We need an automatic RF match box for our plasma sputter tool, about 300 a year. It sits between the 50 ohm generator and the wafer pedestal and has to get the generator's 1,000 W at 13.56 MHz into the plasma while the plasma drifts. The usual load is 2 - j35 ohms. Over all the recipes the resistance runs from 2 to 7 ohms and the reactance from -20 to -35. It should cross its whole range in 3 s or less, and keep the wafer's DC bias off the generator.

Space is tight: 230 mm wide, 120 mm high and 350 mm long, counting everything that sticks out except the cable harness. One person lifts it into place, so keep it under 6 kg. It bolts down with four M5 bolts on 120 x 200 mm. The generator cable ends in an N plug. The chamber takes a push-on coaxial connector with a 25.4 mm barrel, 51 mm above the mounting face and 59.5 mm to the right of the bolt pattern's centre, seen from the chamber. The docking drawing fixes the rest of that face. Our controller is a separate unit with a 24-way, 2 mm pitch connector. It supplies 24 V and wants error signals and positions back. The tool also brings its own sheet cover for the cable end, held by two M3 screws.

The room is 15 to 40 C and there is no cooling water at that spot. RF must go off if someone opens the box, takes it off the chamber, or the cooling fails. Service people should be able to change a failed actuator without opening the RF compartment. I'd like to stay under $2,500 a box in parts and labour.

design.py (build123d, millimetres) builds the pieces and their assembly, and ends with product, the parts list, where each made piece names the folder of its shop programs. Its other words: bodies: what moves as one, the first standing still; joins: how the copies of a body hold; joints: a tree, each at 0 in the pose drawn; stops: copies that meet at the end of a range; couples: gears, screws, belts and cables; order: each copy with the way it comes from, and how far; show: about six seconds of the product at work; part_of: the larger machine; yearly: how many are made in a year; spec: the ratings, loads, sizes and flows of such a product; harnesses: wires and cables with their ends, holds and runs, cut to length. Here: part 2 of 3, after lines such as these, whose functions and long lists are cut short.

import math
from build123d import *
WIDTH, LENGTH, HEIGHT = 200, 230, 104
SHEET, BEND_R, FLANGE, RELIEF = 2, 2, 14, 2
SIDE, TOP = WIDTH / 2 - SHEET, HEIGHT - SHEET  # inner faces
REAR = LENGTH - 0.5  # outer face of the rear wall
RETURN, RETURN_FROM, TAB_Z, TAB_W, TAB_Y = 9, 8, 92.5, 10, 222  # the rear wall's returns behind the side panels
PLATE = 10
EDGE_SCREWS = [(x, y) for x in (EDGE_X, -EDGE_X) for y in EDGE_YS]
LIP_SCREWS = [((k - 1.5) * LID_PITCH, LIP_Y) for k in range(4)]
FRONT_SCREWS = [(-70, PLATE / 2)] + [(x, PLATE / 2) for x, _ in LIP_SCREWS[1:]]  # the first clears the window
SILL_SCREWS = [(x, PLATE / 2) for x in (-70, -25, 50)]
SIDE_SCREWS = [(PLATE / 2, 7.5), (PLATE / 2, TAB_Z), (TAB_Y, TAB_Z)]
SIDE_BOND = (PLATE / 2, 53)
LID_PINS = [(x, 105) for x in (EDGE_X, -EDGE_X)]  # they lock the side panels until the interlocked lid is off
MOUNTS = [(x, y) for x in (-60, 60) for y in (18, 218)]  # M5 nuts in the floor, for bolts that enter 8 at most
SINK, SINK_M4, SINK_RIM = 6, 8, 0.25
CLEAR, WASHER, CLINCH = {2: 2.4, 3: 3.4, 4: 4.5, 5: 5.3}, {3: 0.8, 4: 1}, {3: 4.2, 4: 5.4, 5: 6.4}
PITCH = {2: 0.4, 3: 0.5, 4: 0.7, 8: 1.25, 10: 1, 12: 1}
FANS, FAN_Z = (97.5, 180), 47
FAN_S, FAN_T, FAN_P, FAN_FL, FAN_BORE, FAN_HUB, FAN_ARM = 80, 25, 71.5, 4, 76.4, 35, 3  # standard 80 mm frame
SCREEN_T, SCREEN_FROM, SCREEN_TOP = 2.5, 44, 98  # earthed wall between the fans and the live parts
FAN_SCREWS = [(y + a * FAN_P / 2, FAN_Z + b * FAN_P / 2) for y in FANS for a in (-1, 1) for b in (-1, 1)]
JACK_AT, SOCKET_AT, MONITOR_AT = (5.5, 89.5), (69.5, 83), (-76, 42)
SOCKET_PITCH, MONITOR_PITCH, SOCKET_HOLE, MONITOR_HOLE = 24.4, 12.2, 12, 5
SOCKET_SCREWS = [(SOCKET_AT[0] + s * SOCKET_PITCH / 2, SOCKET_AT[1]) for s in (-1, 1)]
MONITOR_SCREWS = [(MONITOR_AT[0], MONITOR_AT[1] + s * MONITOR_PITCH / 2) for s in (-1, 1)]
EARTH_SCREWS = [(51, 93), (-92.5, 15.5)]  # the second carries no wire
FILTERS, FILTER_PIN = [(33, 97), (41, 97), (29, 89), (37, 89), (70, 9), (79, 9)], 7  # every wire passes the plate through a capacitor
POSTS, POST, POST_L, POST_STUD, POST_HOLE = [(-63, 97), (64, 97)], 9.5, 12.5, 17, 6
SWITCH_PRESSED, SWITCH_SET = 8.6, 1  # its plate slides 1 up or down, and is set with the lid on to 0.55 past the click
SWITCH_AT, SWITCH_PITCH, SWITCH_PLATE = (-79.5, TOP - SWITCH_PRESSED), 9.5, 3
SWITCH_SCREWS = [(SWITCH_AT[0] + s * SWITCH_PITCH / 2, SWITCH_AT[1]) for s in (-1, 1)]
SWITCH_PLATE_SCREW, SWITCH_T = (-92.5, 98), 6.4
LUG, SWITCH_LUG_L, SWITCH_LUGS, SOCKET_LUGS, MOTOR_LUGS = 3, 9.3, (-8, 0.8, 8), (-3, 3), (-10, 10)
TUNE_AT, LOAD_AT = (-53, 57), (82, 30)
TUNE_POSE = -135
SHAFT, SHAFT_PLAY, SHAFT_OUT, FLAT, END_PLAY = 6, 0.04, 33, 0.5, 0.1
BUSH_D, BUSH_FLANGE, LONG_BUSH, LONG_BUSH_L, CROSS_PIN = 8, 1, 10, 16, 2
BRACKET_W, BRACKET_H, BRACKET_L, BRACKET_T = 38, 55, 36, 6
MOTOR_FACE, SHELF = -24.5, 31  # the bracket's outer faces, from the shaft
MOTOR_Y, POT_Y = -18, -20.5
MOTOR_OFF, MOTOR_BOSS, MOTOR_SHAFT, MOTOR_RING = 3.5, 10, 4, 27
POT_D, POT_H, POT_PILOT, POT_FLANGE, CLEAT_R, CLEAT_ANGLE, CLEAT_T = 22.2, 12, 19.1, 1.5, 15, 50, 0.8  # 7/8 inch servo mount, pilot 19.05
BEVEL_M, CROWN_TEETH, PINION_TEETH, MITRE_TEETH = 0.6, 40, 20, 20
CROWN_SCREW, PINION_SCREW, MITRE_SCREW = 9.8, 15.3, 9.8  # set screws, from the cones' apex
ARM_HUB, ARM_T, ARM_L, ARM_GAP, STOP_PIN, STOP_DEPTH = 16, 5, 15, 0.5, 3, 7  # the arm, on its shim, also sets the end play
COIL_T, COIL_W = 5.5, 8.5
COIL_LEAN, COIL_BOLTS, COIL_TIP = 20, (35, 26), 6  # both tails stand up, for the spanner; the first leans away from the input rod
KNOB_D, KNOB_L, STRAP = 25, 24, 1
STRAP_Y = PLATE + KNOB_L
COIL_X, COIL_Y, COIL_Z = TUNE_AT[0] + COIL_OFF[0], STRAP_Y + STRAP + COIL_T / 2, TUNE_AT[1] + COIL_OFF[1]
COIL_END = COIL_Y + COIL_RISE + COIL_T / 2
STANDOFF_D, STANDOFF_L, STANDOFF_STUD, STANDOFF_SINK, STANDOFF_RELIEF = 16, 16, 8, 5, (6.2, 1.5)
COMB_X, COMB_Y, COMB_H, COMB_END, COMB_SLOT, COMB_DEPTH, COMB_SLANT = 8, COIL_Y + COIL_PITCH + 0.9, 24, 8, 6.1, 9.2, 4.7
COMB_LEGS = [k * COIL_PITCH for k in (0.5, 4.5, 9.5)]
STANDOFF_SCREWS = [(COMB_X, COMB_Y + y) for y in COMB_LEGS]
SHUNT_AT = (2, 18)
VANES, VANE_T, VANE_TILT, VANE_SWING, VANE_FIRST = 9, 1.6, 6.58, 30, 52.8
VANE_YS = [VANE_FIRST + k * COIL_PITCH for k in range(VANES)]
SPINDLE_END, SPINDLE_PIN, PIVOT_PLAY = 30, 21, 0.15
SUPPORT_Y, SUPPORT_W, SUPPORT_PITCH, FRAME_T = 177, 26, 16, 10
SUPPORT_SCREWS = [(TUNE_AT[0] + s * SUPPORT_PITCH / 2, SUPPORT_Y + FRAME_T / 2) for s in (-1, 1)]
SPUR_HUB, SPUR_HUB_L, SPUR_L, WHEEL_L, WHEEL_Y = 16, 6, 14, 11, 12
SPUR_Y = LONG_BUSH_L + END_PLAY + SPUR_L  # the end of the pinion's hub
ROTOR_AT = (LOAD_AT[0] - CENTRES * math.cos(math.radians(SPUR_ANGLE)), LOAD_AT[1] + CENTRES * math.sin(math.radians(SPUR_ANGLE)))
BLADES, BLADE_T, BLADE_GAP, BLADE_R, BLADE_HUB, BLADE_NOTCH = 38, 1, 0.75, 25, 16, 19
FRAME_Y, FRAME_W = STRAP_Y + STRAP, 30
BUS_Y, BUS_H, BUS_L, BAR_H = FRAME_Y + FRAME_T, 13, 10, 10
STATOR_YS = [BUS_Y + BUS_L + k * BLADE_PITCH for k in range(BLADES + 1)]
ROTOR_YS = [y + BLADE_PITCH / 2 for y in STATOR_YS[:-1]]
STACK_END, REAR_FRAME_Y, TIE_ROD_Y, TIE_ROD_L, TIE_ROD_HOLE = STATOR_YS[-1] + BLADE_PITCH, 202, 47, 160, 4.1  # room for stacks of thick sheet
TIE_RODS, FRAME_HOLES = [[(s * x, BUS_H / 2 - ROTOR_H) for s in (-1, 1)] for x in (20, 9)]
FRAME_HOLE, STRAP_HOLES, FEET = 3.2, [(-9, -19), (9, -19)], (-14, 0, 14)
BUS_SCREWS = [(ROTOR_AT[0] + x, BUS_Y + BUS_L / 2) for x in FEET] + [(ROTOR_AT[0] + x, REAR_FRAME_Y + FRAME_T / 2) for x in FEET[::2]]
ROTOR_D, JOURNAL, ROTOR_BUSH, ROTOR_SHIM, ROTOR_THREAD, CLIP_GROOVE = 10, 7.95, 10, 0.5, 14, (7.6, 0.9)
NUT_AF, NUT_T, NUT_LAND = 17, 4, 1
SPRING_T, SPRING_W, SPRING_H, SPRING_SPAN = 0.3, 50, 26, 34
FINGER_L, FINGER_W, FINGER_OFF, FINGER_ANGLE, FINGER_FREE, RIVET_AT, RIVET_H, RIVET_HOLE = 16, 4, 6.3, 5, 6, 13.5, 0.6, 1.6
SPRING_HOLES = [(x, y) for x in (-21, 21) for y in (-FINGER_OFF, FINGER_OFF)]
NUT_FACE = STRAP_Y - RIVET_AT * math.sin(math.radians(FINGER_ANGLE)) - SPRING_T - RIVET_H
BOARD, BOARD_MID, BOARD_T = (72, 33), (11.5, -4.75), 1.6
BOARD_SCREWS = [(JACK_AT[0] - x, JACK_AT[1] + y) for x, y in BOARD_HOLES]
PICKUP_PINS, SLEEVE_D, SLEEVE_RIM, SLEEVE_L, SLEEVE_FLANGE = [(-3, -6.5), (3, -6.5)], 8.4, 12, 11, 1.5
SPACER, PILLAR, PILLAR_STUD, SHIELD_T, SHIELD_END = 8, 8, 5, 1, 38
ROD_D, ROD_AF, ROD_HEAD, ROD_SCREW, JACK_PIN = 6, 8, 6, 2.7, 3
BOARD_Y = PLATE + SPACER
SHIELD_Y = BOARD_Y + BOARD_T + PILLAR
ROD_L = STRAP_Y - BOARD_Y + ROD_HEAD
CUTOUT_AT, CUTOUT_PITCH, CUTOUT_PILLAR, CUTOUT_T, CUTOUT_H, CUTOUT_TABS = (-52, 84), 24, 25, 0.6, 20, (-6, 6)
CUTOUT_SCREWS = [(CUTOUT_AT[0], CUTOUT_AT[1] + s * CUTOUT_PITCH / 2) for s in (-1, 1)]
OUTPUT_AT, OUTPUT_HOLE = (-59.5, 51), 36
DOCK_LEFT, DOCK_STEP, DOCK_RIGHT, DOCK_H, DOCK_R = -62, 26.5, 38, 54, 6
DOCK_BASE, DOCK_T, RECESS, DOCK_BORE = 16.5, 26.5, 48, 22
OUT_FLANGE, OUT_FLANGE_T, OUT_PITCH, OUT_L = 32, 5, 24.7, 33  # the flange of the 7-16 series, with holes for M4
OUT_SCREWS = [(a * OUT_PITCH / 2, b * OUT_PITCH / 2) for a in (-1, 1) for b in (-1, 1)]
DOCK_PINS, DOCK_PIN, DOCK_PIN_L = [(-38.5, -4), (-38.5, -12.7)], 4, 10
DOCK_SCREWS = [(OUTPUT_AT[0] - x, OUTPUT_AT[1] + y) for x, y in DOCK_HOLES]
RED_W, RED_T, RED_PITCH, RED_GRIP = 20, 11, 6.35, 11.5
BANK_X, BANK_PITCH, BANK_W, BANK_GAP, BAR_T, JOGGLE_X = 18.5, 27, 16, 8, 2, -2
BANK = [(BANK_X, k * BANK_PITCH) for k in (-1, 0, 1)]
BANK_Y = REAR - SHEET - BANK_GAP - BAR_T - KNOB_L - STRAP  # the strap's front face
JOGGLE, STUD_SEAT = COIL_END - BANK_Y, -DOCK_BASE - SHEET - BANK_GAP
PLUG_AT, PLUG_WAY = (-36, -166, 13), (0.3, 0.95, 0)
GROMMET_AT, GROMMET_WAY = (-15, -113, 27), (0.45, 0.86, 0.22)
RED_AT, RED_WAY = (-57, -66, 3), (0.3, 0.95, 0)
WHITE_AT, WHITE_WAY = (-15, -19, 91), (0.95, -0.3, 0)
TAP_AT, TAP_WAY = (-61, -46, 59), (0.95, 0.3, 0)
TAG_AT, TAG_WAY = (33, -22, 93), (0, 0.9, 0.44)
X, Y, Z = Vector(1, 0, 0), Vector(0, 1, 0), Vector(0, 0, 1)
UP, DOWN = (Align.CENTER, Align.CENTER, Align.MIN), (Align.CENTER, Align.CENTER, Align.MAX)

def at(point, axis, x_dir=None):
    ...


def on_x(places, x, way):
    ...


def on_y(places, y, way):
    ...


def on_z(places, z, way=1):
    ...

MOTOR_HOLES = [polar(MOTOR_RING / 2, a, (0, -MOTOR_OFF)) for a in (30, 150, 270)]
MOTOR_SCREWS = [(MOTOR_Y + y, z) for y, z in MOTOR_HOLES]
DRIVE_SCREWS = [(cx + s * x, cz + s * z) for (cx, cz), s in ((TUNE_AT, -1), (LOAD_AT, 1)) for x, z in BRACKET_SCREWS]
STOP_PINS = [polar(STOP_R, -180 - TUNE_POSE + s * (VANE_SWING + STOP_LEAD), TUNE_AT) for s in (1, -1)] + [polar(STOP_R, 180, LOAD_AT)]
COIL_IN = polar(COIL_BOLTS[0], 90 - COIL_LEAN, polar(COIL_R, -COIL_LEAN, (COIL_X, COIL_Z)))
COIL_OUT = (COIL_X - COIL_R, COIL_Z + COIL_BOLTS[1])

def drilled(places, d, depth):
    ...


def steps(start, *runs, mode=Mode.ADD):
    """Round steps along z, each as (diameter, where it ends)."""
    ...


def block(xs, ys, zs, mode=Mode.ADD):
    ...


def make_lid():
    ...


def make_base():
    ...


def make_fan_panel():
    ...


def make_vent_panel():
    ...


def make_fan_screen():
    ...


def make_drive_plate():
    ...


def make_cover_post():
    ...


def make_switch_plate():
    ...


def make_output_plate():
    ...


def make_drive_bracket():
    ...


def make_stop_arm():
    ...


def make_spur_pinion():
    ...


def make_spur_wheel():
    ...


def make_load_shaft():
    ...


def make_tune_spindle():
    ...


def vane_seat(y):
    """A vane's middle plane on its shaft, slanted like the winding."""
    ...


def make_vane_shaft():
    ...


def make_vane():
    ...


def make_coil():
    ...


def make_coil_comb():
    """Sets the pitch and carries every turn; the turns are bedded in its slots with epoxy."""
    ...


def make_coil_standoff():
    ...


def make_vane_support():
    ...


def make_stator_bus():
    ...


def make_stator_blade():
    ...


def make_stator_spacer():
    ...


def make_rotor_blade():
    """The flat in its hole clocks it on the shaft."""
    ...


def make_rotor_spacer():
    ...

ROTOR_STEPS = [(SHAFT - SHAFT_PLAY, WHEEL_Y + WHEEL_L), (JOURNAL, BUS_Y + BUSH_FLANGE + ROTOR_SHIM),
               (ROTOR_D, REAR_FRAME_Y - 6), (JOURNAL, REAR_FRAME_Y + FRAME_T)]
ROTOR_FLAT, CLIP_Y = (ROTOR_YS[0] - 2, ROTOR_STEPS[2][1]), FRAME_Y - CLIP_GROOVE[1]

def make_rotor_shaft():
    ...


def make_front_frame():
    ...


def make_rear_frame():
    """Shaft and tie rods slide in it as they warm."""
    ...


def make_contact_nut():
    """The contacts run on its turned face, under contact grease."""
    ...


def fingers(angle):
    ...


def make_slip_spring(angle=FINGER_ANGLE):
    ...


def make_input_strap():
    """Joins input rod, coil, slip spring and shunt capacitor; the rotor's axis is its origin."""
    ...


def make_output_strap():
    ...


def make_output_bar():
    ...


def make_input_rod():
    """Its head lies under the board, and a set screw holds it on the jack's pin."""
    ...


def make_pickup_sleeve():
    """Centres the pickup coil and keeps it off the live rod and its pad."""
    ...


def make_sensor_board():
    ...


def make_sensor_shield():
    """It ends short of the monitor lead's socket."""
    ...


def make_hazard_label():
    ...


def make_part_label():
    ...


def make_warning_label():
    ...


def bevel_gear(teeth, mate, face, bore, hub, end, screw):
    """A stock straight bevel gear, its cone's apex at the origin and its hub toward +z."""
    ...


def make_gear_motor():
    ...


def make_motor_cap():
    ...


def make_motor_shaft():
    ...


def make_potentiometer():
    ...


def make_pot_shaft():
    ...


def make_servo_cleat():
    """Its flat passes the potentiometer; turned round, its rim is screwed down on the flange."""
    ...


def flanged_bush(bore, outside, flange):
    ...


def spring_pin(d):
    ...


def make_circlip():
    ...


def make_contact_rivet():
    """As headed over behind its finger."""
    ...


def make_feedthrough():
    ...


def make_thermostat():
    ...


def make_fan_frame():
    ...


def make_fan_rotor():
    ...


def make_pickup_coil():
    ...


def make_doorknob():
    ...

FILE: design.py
def sleeve(bore, start, *runs):
    with BuildPart() as part:
        steps(start, *runs)
        if bore:
            Hole(bore / 2)
    return part.part


def make_input_jack():
    """N jack, 5/8-24 UNEF."""
    with BuildPart() as jack:
        steps(-PLATE + 1, (12, 0), (20, 2), (15.88, 11), (13.6, 13))
        steps(-PLATE, (7, 3.8), (8.1, 13), mode=Mode.SUBTRACT)
        Box(19, 30, 30, mode=Mode.INTERSECT)  # spanner flats
    return jack.part


def make_input_contact():
    with BuildPart() as contact:
        steps(1 - BOARD_Y, (JACK_PIN, 9))
        steps(3, (1.65, 9), mode=Mode.SUBTRACT)
    return contact.part


def make_output_connector():
    with BuildPart() as shell:
        with BuildSketch():
            RectangleRounded(OUT_FLANGE, OUT_FLANGE, 3)
        extrude(amount=OUT_FLANGE_T)
        steps(-4, (DOCK_BORE - 0.2, 0), (23.5, 17), (25.4, 19), (24.4, 20), (25.4, OUT_L))
        chamfer(shell.edges().sort_by(Axis.Z)[-1], 1)
        steps(-4, (16, 15), (20, OUT_L), mode=Mode.SUBTRACT)
        drilled(on_z(OUT_SCREWS, OUT_FLANGE_T), CLEAR[4], OUT_FLANGE_T)
    return shell.part


def make_docking_pin():
    with BuildPart() as pin:
        with BuildSketch():
            RegularPolygon(2.25, 6, major_radius=False)
        extrude(amount=1.2)
        steps(-DOCK_PIN_L, (1.2, -8), (DOCK_PIN, 0), (2.4, 4))
    return pin.part


def make_interlock_socket():
    with BuildPart() as socket:
        with BuildSketch():
            SlotCenterToCenter(SOCKET_PITCH, 8)
            Circle(8.5)
        extrude(amount=1.5)
        steps(-PLATE - 1, (SOCKET_HOLE - 0.5, 0), (14, 9))
        drilled(on_z([(s * SOCKET_PITCH / 2, 0) for s in (1, -1)], 1.5), CLEAR[3], 1.5)
        steps(8, (11.5, 9), mode=Mode.SUBTRACT)
        with Locations(*[(x, 0) for x in SOCKET_LUGS]):
            steps(-PLATE - 1 - LUG, (1.5, 8), (3.2, 10.5))
    return socket.part


def make_shorting_plug():
    """It grips the socket's barrel and joins the two poles."""
    with BuildPart() as plug:
        steps(3, (16, 19))
        steps(3, (14, 9), mode=Mode.SUBTRACT)
        with Locations(*[(x, 0) for x in SOCKET_LUGS]):
            steps(8, (3.2, 11), mode=Mode.SUBTRACT)
    return plug.part


def make_monitor_jack():
    """Right-angle SMA jack, 1/4-36 UNS."""
    with BuildPart() as jack:
        with BuildSketch():
            SlotCenterToCenter(MONITOR_PITCH, 6, rotation=90)
        extrude(amount=1.5)
        Box(7, 7, 10, align=UP)
        steps(-PLATE - LUG, (1.3, -PLATE - 1), (MONITOR_HOLE - 0.5, 0))
        with Locations(at((0, 0, 6.5), -X)):
            steps(0, (5.3, 5), (6.35, 14))
            steps(12, (4.6, 14), mode=Mode.SUBTRACT)
        drilled(on_z([(0, s * MONITOR_PITCH / 2) for s in (1, -1)], 1.5), CLEAR[2], 1.5)
    return jack.part


def make_lid_switch():
    with BuildPart() as switch:
        block((-9.9, 9.9), (-2.9, 7.3), (0, SWITCH_T))
        for x in SWITCH_LUGS:
            block((x - 0.25, x + 0.25), (-SWITCH_LUG_L, -2.9), (1.6, 4.8))
        with BuildSketch(Plane.XY.offset(SWITCH_T / 2)):  # the lever as the lid holds it down, without its hinge
            Polygon((-8.9, 7), (-8.6, 7), (-8.6, 7.45), (7.4, SWITCH_PRESSED - 0.3), (7.4, SWITCH_PRESSED), (-8.9, 7.75), align=None)
        extrude(amount=1.8, both=True)
        drilled(on_z([(s * SWITCH_PITCH / 2, 0) for s in (1, -1)], SWITCH_T), 2.35, SWITCH_T)
    return switch.part


def housing(width, thick, length, ways, rows, pitch, wings=None, collar=False):
    """A crimp housing; the wires enter at z = 0, and its spring wings start at z = wings."""
    with BuildPart() as body:
        Box(width, thick, length, align=DOWN)
        with Locations((0, 0, -length)), GridLocations(pitch, pitch, ways, rows):
            Box(0.7 * pitch, 0.7 * pitch, length, mode=Mode.SUBTRACT)
        with Locations((0, thick / 2, -length)), GridLocations(width / 3, 0, 2, 1):
            Box(1, 1.2, length, mode=Mode.SUBTRACT)  # keying grooves
        if wings:
            with BuildSketch(Plane.XZ):
                with Locations((0, wings - 6)):
                    RectangleRounded(width + 6, 12, 1.5)
                    RectangleRounded(width + 3.6, 8, 1, mode=Mode.SUBTRACT)
                    Rectangle(width, 12, mode=Mode.SUBTRACT)
            extrude(amount=thick / 4, both=True)
        if collar:
            with GridLocations(width + 2, 0, 2, 1):
                Box(2, thick / 2, 1.5, align=DOWN)
    return body.part


def make_marker_tie():
    with BuildPart() as tie:
        add(sleeve(3.4, -1.25, (5.4, 1.25)))
        with BuildSketch(Plane.XZ.offset(2.4)):
            with Locations((0, 2.75)):
                RectangleRounded(25, 8, 1)
        extrude(amount=1)
    return tie.part


def screw(kind, d, length, sink=SINK):
    with BuildPart() as part:
        steps(0, (d, -length))
        chamfer(part.edges().sort_by(Axis.Z)[0], 0.12 * d)
        top = 0
        if kind == "ISO4017":
            with BuildSketch():
                RegularPolygon({3: 2.75, 4: 3.5}[d], 6, major_radius=False)
            extrude(amount={3: 2, 4: 2.8}[d])
            return part.part
        if kind == "ISO4762":
            top = d
            steps(0, ({3: 5.5, 4: 7}[d], top))
        elif kind == "ISO7045":
            head, top = {2: (4, 1.6), 3: (5.6, 2.4)}[d]
            steps(0, (head, top))
            fillet(part.edges().sort_by(Axis.Z)[-1], 0.55 * top)
        elif kind == "ISO10642":
            Cone(d / 2, 1.12 * d, 0.62 * d, align=DOWN)
        elif kind == "ISO7046":
            Cone(d / 2, sink / 2, (sink - d) / 2, align=DOWN)
            steps(0, (sink - 2 * SINK_RIM, -length), mode=Mode.INTERSECT)
        with BuildSketch(Plane.XY.offset(top)):
            if kind in ("ISO7045", "ISO7046"):
                Rectangle(0.9 * d, 0.22 * d)
                Rectangle(0.22 * d, 0.9 * d)
            else:
                RegularPolygon((0.25 if kind == "ISO4026" else 0.375) * d, 6, major_radius=False)
        extrude(amount=-0.45 * d, mode=Mode.SUBTRACT)
    return part.part


def make_lock_washer():
    with BuildPart() as washer:
        add(sleeve(CLEAR[3], 0, (6.2, WASHER[3])))
        block((0, 4), (-0.15, 0.15), (0, WASHER[3]), Mode.SUBTRACT)
    return washer.part


def hexagon(across, height, d, stud=0):
    with BuildPart() as part:
        with BuildSketch():
            RegularPolygon(across / 2, 6, major_radius=False)
        extrude(amount=height)
        drilled(on_z([(0, 0)], height), d, 2 * d if stud else height)
        if stud:
            steps(0, (d, -stud))
    return part.part


# ---- Places

def on_flats(length, *seats):
    """Set screws of this length; each seat is (hubs, shaft diameter, height in the hub)."""
    return [hub * at((d / 2 - FLAT + length, 0, z), X) for hubs, d, z in seats for hub in hubs]


def about_rotor(places):
    return [(ROTOR_AT[0] + x, ROTOR_AT[1] + z) for x, z in places]


DRIVES = [Pos(TUNE_AT[0], 0, TUNE_AT[1]) * Rot(0, 180, 0), Pos(LOAD_AT[0], 0, LOAD_AT[1])]
POSED = list(zip(DRIVES, (TUNE_POSE, 0)))
SHAFTS = [drive * Rot(0, pose, 0) * at((0, 0, 0), Y, Z) for drive, pose in POSED]
ARMS = [shaft * Pos(0, 0, -ARM_GAP - ARM_T) for shaft in SHAFTS]
CROWNS = [shaft * Pos(0, 0, MOTOR_Y) for shaft in SHAFTS]
PINIONS = [drive * at((0, MOTOR_Y, 0), -X, Z) * Rot(0, 0, 180 / PINION_TEETH) for drive in DRIVES]
MITRES = [shaft * at((0, 0, POT_Y), -Z, X) for shaft in SHAFTS]
POT_MITRES = [drive * at((0, POT_Y, 0), Z, -Y) * Rot(0, 0, (180 / MITRE_TEETH + pose) % (360 / MITRE_TEETH)) for drive, pose in POSED]
MOTORS = [drive * at((MOTOR_FACE, MOTOR_Y, 0), X, Y) for drive in DRIVES]
POTS = [drive * Pos(0, POT_Y, SHELF) for drive in DRIVES]
CLEAT_PLACES = [pot * Rot(0, 0, CLEAT_ANGLE + a) * Pos(CLEAT_R, 0, POT_FLANGE) for pot in POTS for a in (0, 180)]
ROTOR = at((ROTOR_AT[0], 0, ROTOR_AT[1]), Y, Z)
SPUR, WHEEL = SHAFTS[1] * at((0, 0, SPUR_Y), -Z, X), ROTOR * Pos(0, 0, WHEEL_Y)
CROSS_PINS = [SHAFTS[0] * at((6, 0, SPINDLE_PIN), X, Z), WHEEL * at((6, 0, SPUR_HUB_L / 2), X, Z)]
GEAR_SCREWS = on_flats(3, (CROWNS, SHAFT, CROWN_SCREW), (MITRES + POT_MITRES, SHAFT, MITRE_SCREW), (PINIONS, MOTOR_SHAFT, PINION_SCREW))
HUB_SCREWS = on_flats(5, (ARMS, SHAFT, ARM_T / 2), ([SPUR], SHAFT, SPUR_HUB_L / 2))
JACK, DOCK = on_y([JACK_AT], 0, -1)[0], on_y([OUTPUT_AT], REAR, 1)[0]
SOCKET, MONITOR = on_y([SOCKET_AT, MONITOR_AT], 0, -1)
SWITCH = on_y([SWITCH_AT], PLATE + SWITCH_PLATE, 1)[0]
OUTPUT, DOCK_SOCKET = DOCK * Pos(0, 0, DOCK_BASE), DOCK * at((DOCK_LEFT + RED_GRIP, 0, RED_T / 2), X, Y)
ROD, BANK_PLACE, CUTOUT = [on_y([p], y, 1)[0] for p, y in ((JACK_AT, STRAP_Y - ROD_L), (OUTPUT_AT, BANK_Y), (CUTOUT_AT, PLATE + CUTOUT_PILLAR))]
COIL_LAPS = on_y([COIL_IN], FRAME_Y + COIL_T, 1) + on_y([COIL_OUT], COIL_END - COIL_T, -1)
STRAP_LAPS = on_y([SHUNT_AT], FRAME_Y, 1) + [BANK_PLACE * p for p in on_z(BANK, 0, -1) + on_z(BANK, STRAP + KNOB_L + BAR_T)]
NUT_LAPS = on_y(about_rotor(TIE_RODS), STACK_END, 1) + on_y([OUTPUT_AT], BANK_Y + STRAP + KNOB_L, -1)
SPRING, SPRING_LAPS = on_y([ROTOR_AT], STRAP_Y, -1)[0], on_y(about_rotor(SPRING_HOLES), STRAP_Y - SPRING_T, -1)
ROD_LAP, EARTH_LAP = on_y([JACK_AT], FRAME_Y, 1), on_y(EARTH_SCREWS[:1], -0.8, -1)
FAN_PLACES = on_x([(y, FAN_Z) for y in FANS], SIDE - FAN_T, 1)

if __name__ == "__main__":
    def copies(piece, places):
        return [place * piece for place in places]

    def on_washer(kind, d, length):
        return Pos(0, 0, WASHER[d]) * screw(kind, d, length)

    def on_rotor(*ys):
        return [ROTOR * Pos(0, 0, y) for y in ys]

    def on_stator(*ys):
        return [on_y([ROTOR_AT], y, 1)[0] for y in ys]

    sunk, clinch = screw("ISO7046", 3, 8), sleeve(3, -0.9, (CLINCH[3], 0), (6.3, 1.5))
    motor_shafts = [p * at((0, 0, -MOTOR_FACE), -Z, X) for p in PINIONS]
    assembly = Compound(children=[
        Location() * make_base(),  # Base-1
        Pos(0, 0, TOP) * make_lid(),  # Lid-1
        Pos(WIDTH / 2, 0, 0) * make_fan_panel(),  # Fan panel-1
        Pos(-WIDTH / 2, 0, 0) * make_vent_panel(),  # Vent panel-1
        Location() * make_drive_plate(),  # Drive plate-1
        *copies(clinch, on_z(LIP_SCREWS, TOP - SHEET, -1) + [at((s * (SIDE - SHEET), TAB_Y, TAB_Z), X * -s) for s in (1, -1)]),  # Clinch nut
        *copies(clinch, on_z(EDGE_SCREWS, TOP - SHEET, -1) + on_z(EDGE_SCREWS, 2 * SHEET)),  # Clinch nut
        *copies(clinch, on_y(about_rotor(SPRING_HOLES), FRAME_Y, 1)),  # Clinch nut
        *copies(sleeve(4, -0.9, (CLINCH[4], 0), (7.9, 2)), on_y([COIL_IN], STRAP_Y, -1) + on_y([COIL_OUT], COIL_END + STRAP, 1)),  # Lap nut
        *copies(sleeve(5, -0.9, (CLINCH[5], 0), (8.7, 2)), on_z(MOUNTS, SHEET)),  # Mounting nut
        *copies(sleeve(0, 0, (4.5, 0.8), (3, 8)), on_z(LID_PINS, TOP, -1)),  # Lid pin
        *copies(sunk, on_z(EDGE_SCREWS, HEIGHT)),  # Lid screw
        *copies(sunk, on_z(LIP_SCREWS + FRONT_SCREWS, HEIGHT)),  # Black screw
        *copies(sunk, on_x(SIDE_SCREWS, WIDTH / 2, 1) + on_x(SIDE_SCREWS, -WIDTH / 2, -1)),  # Black screw
        *copies(sunk, on_z(SILL_SCREWS + SUPPORT_SCREWS + BUS_SCREWS, 0, -1)),  # Base screw
        *copies(screw("ISO7045", 3, 8), on_x([SIDE_BOND], WIDTH / 2, 1) + on_x([SIDE_BOND], -WIDTH / 2, -1)),  # Side screw
        *copies(make_cover_post(), on_y(POSTS, 0, 1)),  # Cover post
        *copies(hexagon(7, 3.2, 4), on_y(POSTS[:1], PLATE + SWITCH_PLATE, 1) + on_y(POSTS[1:], PLATE, 1)),  # Post nut
        Pos(33, 36, HEIGHT) * make_hazard_label(),  # Hazard label-1
        Pos(-46, 51.5, HEIGHT) * make_part_label(),  # Part label-1
        *copies(make_warning_label(), on_y([(64, 51)], REAR, 1)),  # Warning label
        *copies(make_fan_frame(), FAN_PLACES),  # Fan frame
        *copies(make_fan_rotor(), FAN_PLACES),  # Fan rotor
        *copies(make_fan_screen(), on_x([(0, 0)], SIDE - FAN_T - SCREEN_T, 1)),  # Fan screen
        *copies(screw("ISO7046", 4, 30, SINK_M4), on_x(FAN_SCREWS, WIDTH / 2, 1)),  # Fan screw
        *copies(make_switch_plate(), on_y([SWITCH_AT], PLATE + SWITCH_PLATE, -1)),  # Switch plate
        SWITCH * make_lid_switch(),  # Lid switch-1
        *copies(screw("ISO7045", 2, 10), on_y(SWITCH_SCREWS, PLATE + SWITCH_PLATE + SWITCH_T, 1)),  # Switch screw
        *copies(sleeve(3.2, 0, (7, 0.5)), on_y([SWITCH_PLATE_SCREW], 0, -1)),  # Face washer
        *copies(screw("ISO7045", 3, 14), on_y([SWITCH_PLATE_SCREW], -0.5, -1) + on_y(BOARD_SCREWS[:1], 0, -1)),  # Face screw
        *copies(make_feedthrough(), on_y(FILTERS, 0, -1)),  # Feedthrough capacitor
        *copies(hexagon(5.5, CUTOUT_PILLAR, 3, PILLAR_STUD), on_y(CUTOUT_SCREWS, PLATE, 1)),  # Thermostat pillar
        CUTOUT * make_thermostat(),  # Thermostat-1
        *copies(screw("ISO7045", 3, 6), on_y(CUTOUT_SCREWS, PLATE + CUTOUT_PILLAR + CUTOUT_T, 1)),  # Thermostat screw
        SOCKET * make_interlock_socket(),  # Interlock socket-1
        SOCKET * make_shorting_plug(),  # Shorting plug-1
        *copies(screw("ISO7045", 3, 8), on_y(SOCKET_SCREWS, -1.5, -1)),  # Socket screw
        MONITOR * make_monitor_jack(),  # Monitor jack-1
        *copies(screw("ISO7045", 2, 6), on_y(MONITOR_SCREWS, -1.5, -1)),  # Monitor screw
        *copies(screw("ISO7045", 3, 8), [EARTH_LAP[0] * Pos(0, 0, WASHER[3])] + on_y(EARTH_SCREWS[1:], 0, -1)),  # Earth screw
        JACK * make_input_jack(),  # Input jack-1
        JACK * sleeve(JACK_PIN, -PLATE - 1, (7, 3.8)),  # Input insulator-1
        JACK * make_input_contact(),  # Input contact-1
        ROD * make_input_rod(),  # Input rod-1
        ROD * at((0, JACK_PIN / 2 + 3, ROD_SCREW), Y) * screw("ISO4026", 3, 3),  # Pin screw-1
        *copies(hexagon(5.5, SPACER, 3), on_y(BOARD_SCREWS, PLATE, 1)),  # Board spacer
        *copies(screw("ISO7046", 3, 14), on_y(BOARD_SCREWS[1:], 0, -1)),  # Spacer screw
        *copies(make_sensor_board(), on_y([JACK_AT], BOARD_Y, 1)),  # Sensor board
        *copies(make_pickup_sleeve(), on_y([JACK_AT], BOARD_Y + BOARD_T, 1)),  # Pickup sleeve
        *copies(make_pickup_coil(), on_y([JACK_AT], BOARD_Y + BOARD_T + SLEEVE_FLANGE, 1)),  # Pickup coil
        *copies(hexagon(5.5, PILLAR, 3, PILLAR_STUD), on_y(BOARD_SCREWS, BOARD_Y + BOARD_T, 1)),  # Shield pillar
        *copies(make_sensor_shield(), on_y([JACK_AT], SHIELD_Y, 1)),  # Sensor shield
        *copies(screw("ISO7045", 3, 6), on_y(BOARD_SCREWS, SHIELD_Y + SHIELD_T, 1)),  # Shield screw
        *copies(flanged_bush(SHAFT, BUSH_D, 12), on_y([TUNE_AT], PLATE, 1) + on_y([TUNE_AT], SUPPORT_Y, -1)),  # Bush
        *copies(sleeve(SHAFT, 0, (LONG_BUSH, LONG_BUSH_L)), on_y([LOAD_AT], 0, 1)),  # Load bush
        *copies(spring_pin(STOP_PIN), on_y(STOP_PINS, STOP_DEPTH, 1)),  # Stop pin
        *copies(spring_pin(CROSS_PIN), CROSS_PINS),  # Cross pin
        *copies(make_drive_bracket(), DRIVES),  # Drive bracket
        *copies(screw("ISO4762", 3, 45), on_y(DRIVE_SCREWS, -BRACKET_L, -1)),  # Bracket screw
        MOTORS[0] * make_gear_motor(),  # Slow gear motor-1
        MOTORS[0] * make_motor_cap(),  # Slow motor cap-1
        motor_shafts[0] * make_motor_shaft(),  # Slow motor shaft-1
        MOTORS[1] * make_gear_motor(),  # Gear motor-1
        MOTORS[1] * make_motor_cap(),  # Motor cap-1
        motor_shafts[1] * make_motor_shaft(),  # Motor shaft-1
        *copies(screw("ISO7045", 3, 10), [d * p for d in DRIVES for p in on_x(MOTOR_SCREWS, MOTOR_FACE + BRACKET_T, 1)]),  # Motor screw
        *copies(make_potentiometer(), POTS),  # Potentiometer
        *copies(make_pot_shaft(), [p * Pos(0, 0, SHELF) for p in POT_MITRES]),  # Pot shaft
        *copies(make_servo_cleat(), CLEAT_PLACES),  # Servo cleat
        *copies(sleeve(SHAFT + 0.1, 0, (12, ARM_GAP)), on_y([TUNE_AT, LOAD_AT], 0, -1)),  # Thrust shim
        *copies(make_stop_arm(), ARMS),  # Stop arm
        *copies(bevel_gear(CROWN_TEETH, PINION_TEETH, 4, SHAFT, 12, 12.4, CROWN_SCREW), CROWNS),  # Bevel wheel
        *copies(bevel_gear(PINION_TEETH, CROWN_TEETH, 4, MOTOR_SHAFT, 9, 18, PINION_SCREW), PINIONS),  # Bevel pinion
        *copies(bevel_gear(MITRE_TEETH, MITRE_TEETH, 2.5, SHAFT, 10.4, 12.5, MITRE_SCREW), MITRES + POT_MITRES),  # Mitre gear
        *copies(screw("ISO4026", 3, 3), GEAR_SCREWS),  # Set screw
        *copies(screw("ISO4026", 3, 5), HUB_SCREWS),  # Hub set screw
        SHAFTS[0] * make_tune_spindle(),  # Tune spindle-1
        SHAFTS[0] * make_vane_shaft(),  # Vane shaft-1
        *copies(make_vane(), [SHAFTS[0] * vane_seat(y) * Pos(0, 0, -VANE_T / 2) for y in VANE_YS]),  # Vane
        *copies(make_vane_support(), on_y([TUNE_AT], SUPPORT_Y, 1)),  # Vane support
        at((COIL_X, COIL_Y, COIL_Z), Y, X) * Rot(0, 0, COIL_LEAN) * make_coil(),  # Coil-1
        at((COMB_X, COMB_Y, SHEET + STANDOFF_L), Z, Y) * make_coil_comb(),  # Coil comb-1
        *copies(make_coil_standoff(), on_z(STANDOFF_SCREWS, SHEET)),  # Coil standoff
        *copies(screw("ISO7046", 4, 10, SINK_M4), on_z(STANDOFF_SCREWS, 0, -1)),  # Standoff screw
        *copies(on_washer("ISO4017", 4, 10), COIL_LAPS),  # Coil screw
        SHAFTS[1] * make_load_shaft(),  # Load shaft-1
        SPUR * make_spur_pinion(),  # Spur pinion-1
        WHEEL * make_spur_wheel(),  # Spur wheel-1
        ROTOR * make_rotor_shaft(),  # Rotor shaft-1
        *copies(make_rotor_blade(), on_rotor(*ROTOR_YS)),  # Rotor blade
        *copies(make_rotor_spacer(), on_rotor(*[y + BLADE_T for y in ROTOR_YS[:-1]])),  # Rotor spacer
        *copies(hexagon(14, 3, ROTOR_D), on_rotor(ROTOR_YS[0] - 3, ROTOR_YS[-1] + BLADE_T)),  # Rotor nut
        *copies(sleeve(8, 0, (14, ROTOR_SHIM)), on_rotor(BUS_Y + BUSH_FLANGE)),  # Rotor shim
        *copies(make_circlip(), on_rotor(CLIP_Y)),  # Circlip
        *copies(make_contact_nut(), on_y([ROTOR_AT], NUT_FACE, -1)),  # Contact nut
        *copies(hexagon(13, 4, 8), on_y([ROTOR_AT], NUT_FACE - NUT_T, -1)),  # Jam nut
        *copies(make_stator_bus(), on_stator(BUS_Y)),  # Stator bus
        *copies(make_stator_blade(), on_stator(*STATOR_YS)),  # Stator blade
        *copies(make_stator_spacer(), on_stator(*[y + BLADE_T for y in STATOR_YS])),  # Stator spacer
        *copies(sleeve(0, 0, (4, -TIE_ROD_L)), on_y(about_rotor(TIE_RODS), TIE_ROD_Y, -1)),  # Tie rod
        *copies(Pos(0, 0, WASHER[4]) * hexagon(7, 3.2, 4), NUT_LAPS),  # Clamp nut
        *copies(screw("ISO7046", 3, 6), on_z(EDGE_SCREWS, 0, -1)),  # Floor screw
        *copies(make_front_frame(), on_stator(FRAME_Y)),  # Front frame
        *copies(make_rear_frame(), on_stator(REAR_FRAME_Y)),  # Rear frame
        *copies(flanged_bush(8, ROTOR_BUSH, 15), on_stator(BUS_Y) + on_y([ROTOR_AT], REAR_FRAME_Y, -1)),  # Rotor bush
        *copies(screw("ISO4762", 3, 16), on_y(about_rotor(FRAME_HOLES), FRAME_Y, -1)),  # Frame screw
        *copies(make_input_strap(), on_y([ROTOR_AT], FRAME_Y, -1)),  # Input strap
        BANK_PLACE * make_output_strap(),  # Output strap-1
        BANK_PLACE * Pos(0, 0, STRAP + KNOB_L) * make_output_bar(),  # Output bar-1
        SPRING * make_slip_spring(),  # Slip spring-1
        *copies(make_contact_rivet(), [SPRING * finger * Pos(RIVET_AT, 0) for finger in fingers(FINGER_ANGLE)]),  # Contact rivet
        *copies(on_washer("ISO7045", 3, 5), SPRING_LAPS),  # Contact screw
        *copies(screw("ISO7045", 3, 10), on_y(about_rotor(STRAP_HOLES), STRAP_Y, -1)),  # Carrier screw
        *copies(on_washer("ISO4017", 3, 8), ROD_LAP),  # Rod screw
        *copies(make_doorknob(), on_y([SHUNT_AT], PLATE, 1)),  # Shunt capacitor
        *copies(make_doorknob(), [BANK_PLACE * p for p in on_z(BANK, STRAP)]),  # Blocking capacitor
        *copies(screw("ISO10642", 4, 16), on_y([SHUNT_AT], 0, -1)),  # Shunt screw
        *copies(on_washer("ISO4017", 4, 8), STRAP_LAPS),  # Strap screw
        *copies(sleeve(4.3, 0, (9, WASHER[4])), COIL_LAPS + STRAP_LAPS + NUT_LAPS),  # Lap washer
        *copies(make_lock_washer(), SPRING_LAPS + ROD_LAP + EARTH_LAP),  # Lock washer
        DOCK * make_output_plate(),  # Output plate-1
        *copies(screw("ISO4762", 4, 8), on_y(DOCK_SCREWS, REAR - SHEET, -1)),  # Dock screw
        OUTPUT * make_output_connector(),  # Output connector-1
        OUTPUT * sleeve(7, -DOCK_BASE - SHEET, (16, 15), (12.5, OUT_L - 1)),  # Output insulator-1
        OUTPUT * sleeve(0, STUD_SEAT - 8, (4, STUD_SEAT), (7, 20), (4, 26)),  # Output contact-1
        *copies(screw("ISO4762", 4, 12), [OUTPUT * p for p in on_z(OUT_SCREWS, OUT_FLANGE_T)]),  # Flange screw
        *copies(make_docking_pin(), [DOCK * p for p in on_z(DOCK_PINS, DOCK_T)]),  # Docking pin
        DOCK_SOCKET * housing(RED_W - 0.4, RED_T - 0.3, 24, 3, 1, RED_PITCH, -RED_GRIP - 0.3, True),  # Dock socket-1
        at(PLUG_AT, PLUG_WAY, Z) * housing(26, 8, 17, 12, 2, 2),  # Control plug-1
        at(GROMMET_AT, GROMMET_WAY) * sleeve(8.4, -1.5, (27, 1.5), (14.5, 8)),  # Harness grommet-1
        at(RED_AT, RED_WAY, Z.cross(Vector(RED_WAY))) * housing(6, 6, 32, 2, 1, 2.5, -1),  # Red plug-1
        at(WHITE_AT, WHITE_WAY, Z.cross(Vector(WHITE_WAY))) * housing(8, 6, 14, 2, 1, 2.54),  # White plug-1
        at(TAP_AT, TAP_WAY, Z) * housing(13.8, 4.5, 7, 6, 1, 2),  # Readout plug-1
        at(TAG_AT, TAG_WAY, X) * make_marker_tie(),  # Marker tie-1
    ])


# ---- Product

def names(piece, *numbers):
    """Copies by number: names("Pin", 3) is Pin-3, names("Pin", 1, 4) is Pin-1 to Pin-4."""
    first, last = (numbers or (1,))[0], (numbers or (1,))[-1]
    return [f"{piece}-{k}" for k in range(first, last + 1)]


def put(way, travel, piece, *numbers):
    return {"put": [piece] if piece[0] == "@" else names(piece, *numbers), "from": list(way), "travel": travel}


def unit(number, *pieces):
    return [f"{piece}-{number}" for piece in pieces]


def joined(how, to, piece, *numbers):
    return [[copy, to, how] for copy in names(piece, *numbers)]


def hinge(name, place, swing=None, **more):
    axis = Plane(place).z_dir
    return {"name": name, "type": "hinge", "on": "case", "moves": name, "at": list(place.position), "axis": list(axis),
            **({"range": [-swing, swing]} if swing else {}), **more}


def thread(d, start, end, male=False):
    return {"male": male, "d": d, "pitch": PITCH.get(d, 1.058), "from": start, "to": end}


def made(material, finish, *pieces, **more):
    return {name: {"folder": name.lower().replace(" ", "_"), "material": material, "finish": finish, **more} for name in pieces}


def bought(what, material, finish, grams, *threads):
    return {"bought": what, "material": material, "finish": finish, "grams": grams, "threads": list(threads)}


def sunk_screw(length, finish="stainless steel", d=3):
    return bought(f"countersunk cross screw {'ISO 7046' if d == 3 else 'DIN 965'} M{d}x{length}", "stainless steel", finish, (5 + length) * d * d / 225,
                  thread(d, [0, 0, -d / 2], [0, 0, -length], True))


def pillar(material, finish, length, grams):
    return bought(f"{material} pillar M3 x {length}, stud {PILLAR_STUD}", material, finish, grams,
                  thread(3, [0, 0, 0], [0, 0, -PILLAR_STUD], True), thread(3, [0, 0, length], [0, 0, length - 6]))


def gear_motor(parts, rpm):
    what = f"DC servo gear motor 35 mm, 24 V, {rpm} rpm, 0.1 N m, slip clutch set to 0.15 N m, suppressed"
    return dict(zip(parts, (bought(what, "steel", "zinc steel", 200, *[thread(3, [x, y, 0], [x, y, -6]) for x, y in MOTOR_HOLES]),
                            bought(what, "pbt", "black plastic", 10), bought(what, "steel", "steel", 3))))


def stock_gear(teeth, bore, hub, screw_at, grams):
    return bought(f"stock bevel gear, module {BEVEL_M}, {teeth} teeth, bore {bore}", "stainless steel", "#a39b8e steel", grams,
                  thread(3, [hub / 2, 0, screw_at], [bore / 2, 0, screw_at]))


def doorknob_of(picofarad, amps, grams):
    return bought(f"ceramic RF doorknob capacitor {picofarad} pF 7.5 kV, class 1, {amps} A and 15 kvar at 13.56 MHz", "ceramic", "#b5533c plastic", grams,
                  thread(4, [0, 0, 0], [0, 0, 8]), thread(4, [0, 0, KNOB_L], [0, 0, KNOB_L - 8]))


PAINT, AMBER = "#3f3c3e paint", "#c08a2e plastic"
MOTOR_PARTS = [("Slow gear motor", "Slow motor cap", "Slow motor shaft"), ("Gear motor", "Motor cap", "Motor shaft")]
POT = "servo-mount potentiometer 22 mm, 10k linear, 340 degrees, ordered with a flatted shaft 6 x 26"
FAN, N_JACK = "axial fan 80 x 80 x 25, 24 V, 64 m3/h, closed corners", "N bulkhead jack 50 ohm"
PUSH_ON = "push-on coaxial power connector 5 kV, 32 mm flange"

PIECES = {
    **made("aluminium 5052-H32", PAINT, "Base", "Lid", "Fan panel", "Vent panel"),
    **made("aluminium 5052-H32", "aluminium", "Sensor shield", "Fan screen", "Stator blade", "Rotor blade", "Stator spacer", "Rotor spacer"),
    **made("aluminium 5052-H32", "black anodised aluminium", "Switch plate"),
    **made("aluminium 6061-T6", "aluminium", "Output plate", "Drive bracket", "Cover post"),
    **made("aluminium 6061-T6", "aluminium", "Stator bus", threads=[thread(4, [x, y, 0], [x, y, BUS_L]) for x, y in TIE_RODS]),
    **made("aluminium 6061-T6", "aluminium", "Drive plate", threads=[thread(12, *[[JACK_AT[0], y, JACK_AT[1]] for y in (0, PLATE)])]),
    **made("aluminium 6061-T6", "black anodised aluminium", "Stop arm"),
    **made("brass C360", "silver", "Rotor shaft", threads=[
        thread(8, [0, 0, ROTOR_STEPS[0][1]], [0, 0, CLIP_Y - 1.5], True),
        *[thread(ROTOR_D, [0, 0, y], [0, 0, y + way * ROTOR_THREAD], True) for (_, y), way in zip(ROTOR_STEPS[1:3], (1, -1))]]),
    **made("stainless steel 303", "stainless steel", "Load shaft", "Tune spindle"),
    **made("copper OFHC", "copper", "Coil"),
    **made("copper ETP", "silver", "Input strap", "Output strap", "Output bar"),
    **made("copper ETP", "silver", "Contact nut", threads=[thread(8, [0, 0, 0], [0, 0, NUT_T])]),
    **made("beryllium copper", "silver", "Slip spring", flexible=True),  # mill-hardened strip C17200 TM04, yield 750 MPa or more
    **made("brass C360", "silver", "Input rod"),
    **made("G10 laminate", "#a9b48c plastic", "Vane shaft"),
    **made("PEI", AMBER, "Vane support", "Front frame", "Rear frame"),
    **made("PEI", AMBER, "Coil comb", threads=[thread(8, [x, 0, 0], [x, 0, STANDOFF_STUD + 2]) for x in COMB_LEGS]),
    **made("PEI", AMBER, "Coil standoff", threads=[thread(8, [0, 0, STANDOFF_L + STANDOFF_STUD], [0, 0, STANDOFF_L + STANDOFF_RELIEF[1]], True)]),
    **made("PTFE", "white plastic", "Pickup sleeve"),
    **made("acetal (POM)", "white plastic", "Spur wheel"),
    **made("brass C360", "brass", "Spur pinion"),
    **made("FR4", "green", "Sensor board", "Vane"),
    **made("polyester film", "#ecdf2a plastic", "Hazard label"),
    **made("polyester film", "white plastic", "Part label", "Warning label"),
    **gear_motor(MOTOR_PARTS[0], 10), **gear_motor(MOTOR_PARTS[1], 60),  # each drive takes 2 s from stop to stop
    "Potentiometer": bought(POT, "pbt", "black plastic", 12),
    "Pot shaft": bought(POT, "stainless steel", "stainless steel", 7),
    # cleat and captive screw are drawn as one
    "Servo cleat": bought("servo cleat with captive M3 screw", "stainless steel", "stainless steel", 1.3, thread(3, [0, 0, -POT_FLANGE], [0, 0, CLEAT_T - 8], True)),
    "Bevel wheel": stock_gear(CROWN_TEETH, SHAFT, 12, CROWN_SCREW, 10),
    "Bevel pinion": stock_gear(PINION_TEETH, MOTOR_SHAFT, 9, PINION_SCREW, 4),
    "Mitre gear": stock_gear(MITRE_TEETH, SHAFT, 10.4, MITRE_SCREW, 3.5),
    "Bush": bought("flanged plain bush 6 x 8 x 10, flange 12, plastic", "filled pa6 with solid lubricant", "dark grey plastic", 0.4),

    "Rotor bush": bought("flanged plain bush 8 x 10 x 10, flange 15, plastic", "filled pa6 with solid lubricant", "dark grey plastic", 0.5),
    "Load bush": bought("sintered bronze bush 6 x 10 x 16", "sintered bronze SINT-A50, oil-soaked", "bronze", 5.3),
    "Rotor nut": bought("thin panel nut M10x1, hexagon 14, 3 thick, brass", "brass", "brass", 2.3, thread(ROTOR_D, [0, 0, 0], [0, 0, 3])),
    "Rotor shim": bought("shim ring 8 x 14 x 0.5, brass", "brass", "brass", 0.4),
    "Circlip": {**bought("shaft circlip DIN 471 8 x 0.8, groove 7.6 x 0.9, bronze", "phosphor bronze", "bronze", 0.25), "flexible": True},
    "Contact rivet": bought("silver-graphite contact rivet 3 x 0.6, shank 1.5 x 1.2, 5 A", "silver-graphite, bonded to copper", "silver", 0.05),
    "Feedthrough capacitor": bought("screw-in feedthrough capacitor 10 nF, 100 V, 5 A, M4, solder pins", "brass", "nickel", 1, thread(4, [0, 0, 0], [0, 0, -7], True)),
    "Thermostat": bought("bimetal disc thermostat, 65 C, opens when hot, fixed bracket, gold contacts", "phenolic", "black plastic", 6),
    "Thermostat pillar": pillar("nylon", "white plastic", CUTOUT_PILLAR, 0.7),
    "Lid pin": bought("capacitor-discharge weld pin ISO 13918 UT 3 x 8", "aluminium 5052", "aluminium", 0.2),
    "Fan frame": bought(FAN, "pbt, glass-filled", "black plastic", 47),
    "Fan rotor": bought(FAN, "pbt, glass-filled", "dark grey plastic", 30),
    "Shunt capacitor": doorknob_of(450, 12, 45),
    "Blocking capacitor": doorknob_of(70, 10, 40),
    "Input jack": bought(N_JACK, "brass", "nickel", 22, thread(12, [0, 0, 0], [0, 0, 1 - PLATE], True), thread(15.88, [0, 0, 11], [0, 0, 2], True)),
    "Input insulator": bought(N_JACK, "PTFE", "white plastic", 1),
    "Input contact": bought(N_JACK, "beryllium copper", "gold", 1),
    "Output connector": bought(PUSH_ON, "brass", "nickel", 90),
    "Output insulator": bought(PUSH_ON, "PTFE", "white plastic", 15),
    "Output contact": bought(PUSH_ON, "brass", "silver", 14, thread(4, [0, 0, STUD_SEAT], [0, 0, STUD_SEAT - 8], True)),
    "Monitor jack": bought("right-angle SMA flange jack", "brass", "gold", 5),
    "Interlock socket": bought("two-pole flange socket for a shorting plug", "brass", "nickel", 15),
    "Shorting plug": bought("two-pole shorting plug for the interlock socket, poles joined", "PA6", "black plastic", 4),
    "Lid switch": bought("subminiature hinge-lever microswitch 19.8 x 10.2 x 6.4, 5 A, solder lugs", "pbt", "black plastic", 1.6),
    "Docking pin": bought("insulated spring contact pin, M4 body", "brass", "nickel", 1, thread(DOCK_PIN, [0, 0, 0], [0, 0, -8], True)),
    "Pickup coil": bought("toroidal RF current transformer, 40 turns", "ferrite", "copper", 4),
    "Dock socket": bought("3-way panel socket with leads, 6.35 pitch", "PA6", "#8e2a22 plastic", 4),
    "Control plug": bought("24-way crimp plug, 2 mm pitch", "PA6", "black plastic", 3),
    "Red plug": bought("2-way latching plug", "PA6", "#a5301f plastic", 2),
    "White plug": bought("2-way crimp plug, 2.54 pitch", "PA6", "white plastic", 0.6),
    "Readout plug": bought("6-way crimp plug, 2 mm pitch", "PA6", "white plastic", 0.4),
    "Harness grommet": bought("flanged cable grommet 27 mm", "rubber", "black rubber", 3),  # drawn as stretched over the harness
    "Marker tie": bought("cable tie 2.5 wide with a marker flag 25 x 8", "PA6", "white plastic", 0.3),  # as pulled tight and cut off
    "Board spacer": bought("tapped brass spacer M3 x 8", "brass", "brass", 1.4,
                           thread(3, [0, 0, 0], [0, 0, SPACER / 2]), thread(3, [0, 0, SPACER], [0, 0, SPACER / 2])),
    "Shield pillar": pillar("brass", "brass", PILLAR, 1.7),
    "Lid screw": sunk_screw(8), "Black screw": sunk_screw(8, "blackened steel"), "Base screw": sunk_screw(8), "Floor screw": sunk_screw(6),
    "Cross pin": bought("slotted spring pin ISO 8752 2 x 12, stainless", "stainless steel", "stainless steel", 0.2),
    "Stop pin": bought("slotted spring pin ISO 8752 3 x 12, heavy duty, 6.32 kN", "spring steel", "blackened steel", 0.4),
    "Thrust shim": bought("shim ring 6 x 12 x 0.5, steel, DIN 988", "steel", "steel", 0.3),
    "Lap washer": bought("conical spring washer M4, DIN 6796, 4.3 x 9 x 1, stainless", "stainless steel", "stainless steel", 0.4),  # as pressed flat
    "Lock washer": bought("spring lock washer M3, DIN 127 B, 3.1 x 6.2 x 0.8", "stainless steel", "stainless steel", 0.1),
    "Spacer screw": sunk_screw(14), "Standoff screw": sunk_screw(10, d=4), "Fan screw": sunk_screw(30, "blackened steel", 4),
    **{name: {"bought": what, "finish": "stainless steel"} for what, pieces in {
        "CLINCH M3": ["Clinch nut"], "CLINCH M4": ["Lap nut"], "CLINCH M5": ["Mounting nut"], "ISO4032 M4": ["Post nut", "Clamp nut"],
        "ISO4035 M8": ["Jam nut"], "ISO7089 M3": ["Face washer"], f"ROD M4x{TIE_ROD_L}": ["Tie rod"],
        "ISO4026 M3x3": ["Set screw", "Pin screw"], "ISO4026 M3x5": ["Hub set screw"],
        "ISO7045 M2x6": ["Monitor screw"], "ISO7045 M2x10": ["Switch screw"], "ISO7045 M3x5": ["Contact screw"],
        "ISO7045 M3x6": ["Shield screw", "Thermostat screw"], "ISO7045 M3x8": ["Side screw", "Socket screw", "Earth screw"],
        "ISO7045 M3x10": ["Motor screw", "Carrier screw"], "ISO7045 M3x14": ["Face screw"], "ISO10642 M4x16": ["Shunt screw"],
        "ISO4762 M3x16": ["Frame screw"], "ISO4762 M3x45": ["Bracket screw"], "ISO4762 M4x8": ["Dock screw"], "ISO4762 M4x12": ["Flange screw"],
        "ISO4017 M3x8": ["Rod screw"], "ISO4017 M4x8": ["Strap screw"], "ISO4017 M4x10": ["Coil screw"]}.items() for name in pieces},
}


def servo_steps(k):
    """Motor and potentiometer go on their bracket, and this on the drive plate over the shaft's wheel."""
    s, name = (-1, 1)[k - 1], f"servo {k}"
    tighten = lambda n: put(Plane(GEAR_SCREWS[n - 1]).z_dir, 8, "Set screw", n)
    return [
        put(-Y, 40, "Thrust shim", k), put(-Y, 40, "Stop arm", k), put(Plane(HUB_SCREWS[k - 1]).z_dir, 8, "Hub set screw", k),
        put(-Y, 40, "Bevel wheel", k), tighten(k),
        {"group": name, "steps": [
            {"put": names("Drive bracket", k)},
            {"put": unit(1, *MOTOR_PARTS[k - 1]), "from": [-s, 0, 0], "travel": 25},
            put(X * s, 15, "Motor screw", 3 * k - 2, 3 * k), put(X * s, 15, "Bevel pinion", k), tighten(6 + k),
            {"put": unit(k, "Potentiometer", "Pot shaft"), "from": [0, 0, s], "travel": 35},
            *[{**put(Z * s, 25, "Servo cleat", n), "turn": {"at": list(CLEAT_PLACES[n - 1].position), "axis": [0, 0, s], "angle": 180}}
              for n in (2 * k - 1, 2 * k)],
            put(Z * -s, 15, "Mitre gear", 2 + k), tighten(4 + k)]},
        put(-Y, 50, "@" + name), put(-Y, 50, "Bracket screw", 2 * k - 1, 2 * k),
        put(-Y, 20, "Mitre gear", k), tighten(2 + k)]


def stacked(side, ys, spacers):
    """Blades and spacers in turn, from the rear."""
    return [put(Y, REAR - y, f"{side} {piece}", k) for k, y in enumerate(ys, 1) for piece in ("blade", "spacer") if piece == "blade" or k <= spacers]


def aside(name, first, *rest):
    return {"group": name, "steps": [{"put": [first]}, *rest]}


ORDER = [
    aside("rotor", "Rotor shaft-1", put(-Y, 50, "Rotor nut"), *stacked("Rotor", ROTOR_YS, BLADES - 1), put(Y, 30, "Rotor nut", 2), put(-Y, 40, "Rotor shim")),
    aside("stator", "Stator bus-1", put(Y, 15, "Tie rod", 1, 2), *stacked("Stator", STATOR_YS, BLADES + 1),
          put(Y, 20, "Lap washer", 10, 11), put(Y, 20, "Clamp nut", 1, 2)),
    aside("front frame", "Front frame-1", put(Y, 15, "Rotor bush")), aside("rear frame", "Rear frame-1", put(-Y, 15, "Rotor bush", 2)),
    aside("strap", "Input strap-1", put(Y, 10, "Clinch nut", 19, 22), put(-Y, 10, "Lap nut")),
    aside("wiper", "Slip spring-1", put(-Y, 5, "Contact rivet", 1, 4)),
    aside("capacitor", "@stator", put(Z, 60, "@rotor"), put(-Y, 45, "@front frame"), put(-Y, 20, "Frame screw", 1, 2), put(-Y, 30, "Circlip"),
          put(Y, 20, "@rear frame"), put(-Y, 35, "@strap"), put(-Y, 15, "Carrier screw", 1, 2),
          put(-Y, 35, "@wiper"), put(-Y, 10, "Lock washer", 1, 4), put(-Y, 15, "Contact screw", 1, 4),
          put(-Y, 30, "Contact nut"), put(-Y, 30, "Jam nut"), put(-Y, 20, "Spur wheel"), put(Z, 20, "Cross pin", 2)),
    # a comb holds the vanes while their epoxy sets
    aside("vanes", "Vane shaft-1", put(-Y, 25, "Tune spindle"), put(Plane(CROSS_PINS[0]).z_dir, 15, "Cross pin"),
          put(Plane(SHAFTS[0] * vane_seat(0)).y_dir, 20, "Vane", 1, VANES)),
    aside("sensor", "Sensor board-1", put(-Y, 25, "Input rod"), put(Y, 20, "Pickup sleeve"), put(Y, 20, "Pickup coil")),
    aside("drive end", "Drive plate-1", put(Y, 15, "Bush"), put(Y, 15, "Load bush"), put(-Y, 15, "Stop pin", 1, 3), put(-Y, 25, "Cover post", 1, 2),
          put(Y, 15, "Switch plate"), put(Y, 15, "Post nut", 1, 2), put(Y, 15, "Lid switch"), put(Y, 15, "Switch screw", 1, 2),
          {"put": unit(1, "Input jack", "Input insulator", "Input contact"), "from": [0, -1, 0], "travel": 25}, put(-Y, 20, "Feedthrough capacitor", 1, 6),
          put(-Y, 20, "Interlock socket"), put(-Y, 15, "Socket screw", 1, 2), put(-Y, 20, "Monitor jack"), put(-Y, 15, "Monitor screw", 1, 2),
          put(-Y, 10, "Lock washer", 6), put(-Y, 15, "Earth screw", 1, 2),
          put(Y, 15, "Board spacer", 1, 3), put(-Y, 5, "Face washer"), put(-Y, 20, "Face screw", 1, 2), put(-Y, 20, "Spacer screw", 1, 2),
          put(Y, 10, "Thermostat pillar", 1, 2), put(Y, 25, "Thermostat"), put(Y, 10, "Thermostat screw", 1, 2),
          put(Y, 30, "Shunt capacitor"), put(-Y, 20, "Shunt screw"),
          put(Y, 60, "Load shaft"), put(Y, 20, "Spur pinion"), put(Z, 10, "Hub set screw", 3), *servo_steps(2),
          put(Y, 60, "@vanes"), *servo_steps(1), put(Y, 15, "@sensor"),
          put(Y, 15, "Shield pillar", 1, 3), put(Z, 15, "Pin screw"), put(Y, 10, "Sensor shield"), put(Y, 10, "Shield screw", 1, 3)),
    aside("output", "Output plate-1", put(Y, 15, "Docking pin", 1, 2), put(-Y, 15, "Dock socket"),
          {"put": unit(1, "Output connector", "Output insulator", "Output contact"), "from": [0, 1, 0], "travel": 55}, put(Y, 35, "Flange screw", 1, 4)),
    aside("bank", "Output strap-1", put(Y, 10, "Lap nut", 2), put(Y, 30, "Blocking capacitor", 1, 3), put(-Y, 5, "Lap washer", 4, 6),
          put(-Y, 10, "Strap screw", 2, 4), put(Y, 10, "Output bar"), put(Y, 5, "Lap washer", 7, 9), put(Y, 10, "Strap screw", 5, 7)),
    aside("support", "Vane support-1", put(-Y, 15, "Bush", 2)),
    aside("coil", "Coil comb-1", put(-Z, 15, "Coil standoff", 1, 3), put(Z - X, 15, "Coil")),
    {"put": ["Base-1"]}, put(-Z, 10, "Clinch nut", 1, 4), put(-X, 10, "Clinch nut", 5), put(X, 10, "Clinch nut", 6), put(Z, 10, "Mounting nut", 1, 4),
    put(Y, 40, "@output"), put(-Y, 15, "Dock screw", 1, 4), put(-Y, 30, "@bank"), put(-Y, 30, "Lap washer", 12), put(-Y, 30, "Clamp nut", 3),
    put(Z, 110, "@support"), put(Z, 110, "@capacitor"), put(-Z, 15, "Base screw", 4, 10), put(-Y, 200, "@drive end"), put(-Z, 15, "Base screw", 1, 3),
    put(Y, 5, "Lap washer", 3), put(Y, 15, "Strap screw"),
    # these come in on the finished harness
    *[put(Z, 40, piece) for piece in ("Control plug", "Harness grommet", "Marker tie", "Red plug", "White plug", "Readout plug")],
    put(Z, 110, "@coil"), put(-Z, 15, "Standoff screw", 1, 3), put(Y, 5, "Lap washer"), put(Y, 15, "Coil screw"),
    put(-Y, 5, "Lap washer", 2), put(-Y, 15, "Coil screw", 2), put(Y, 5, "Lock washer", 5), put(Y, 10, "Rod screw"),
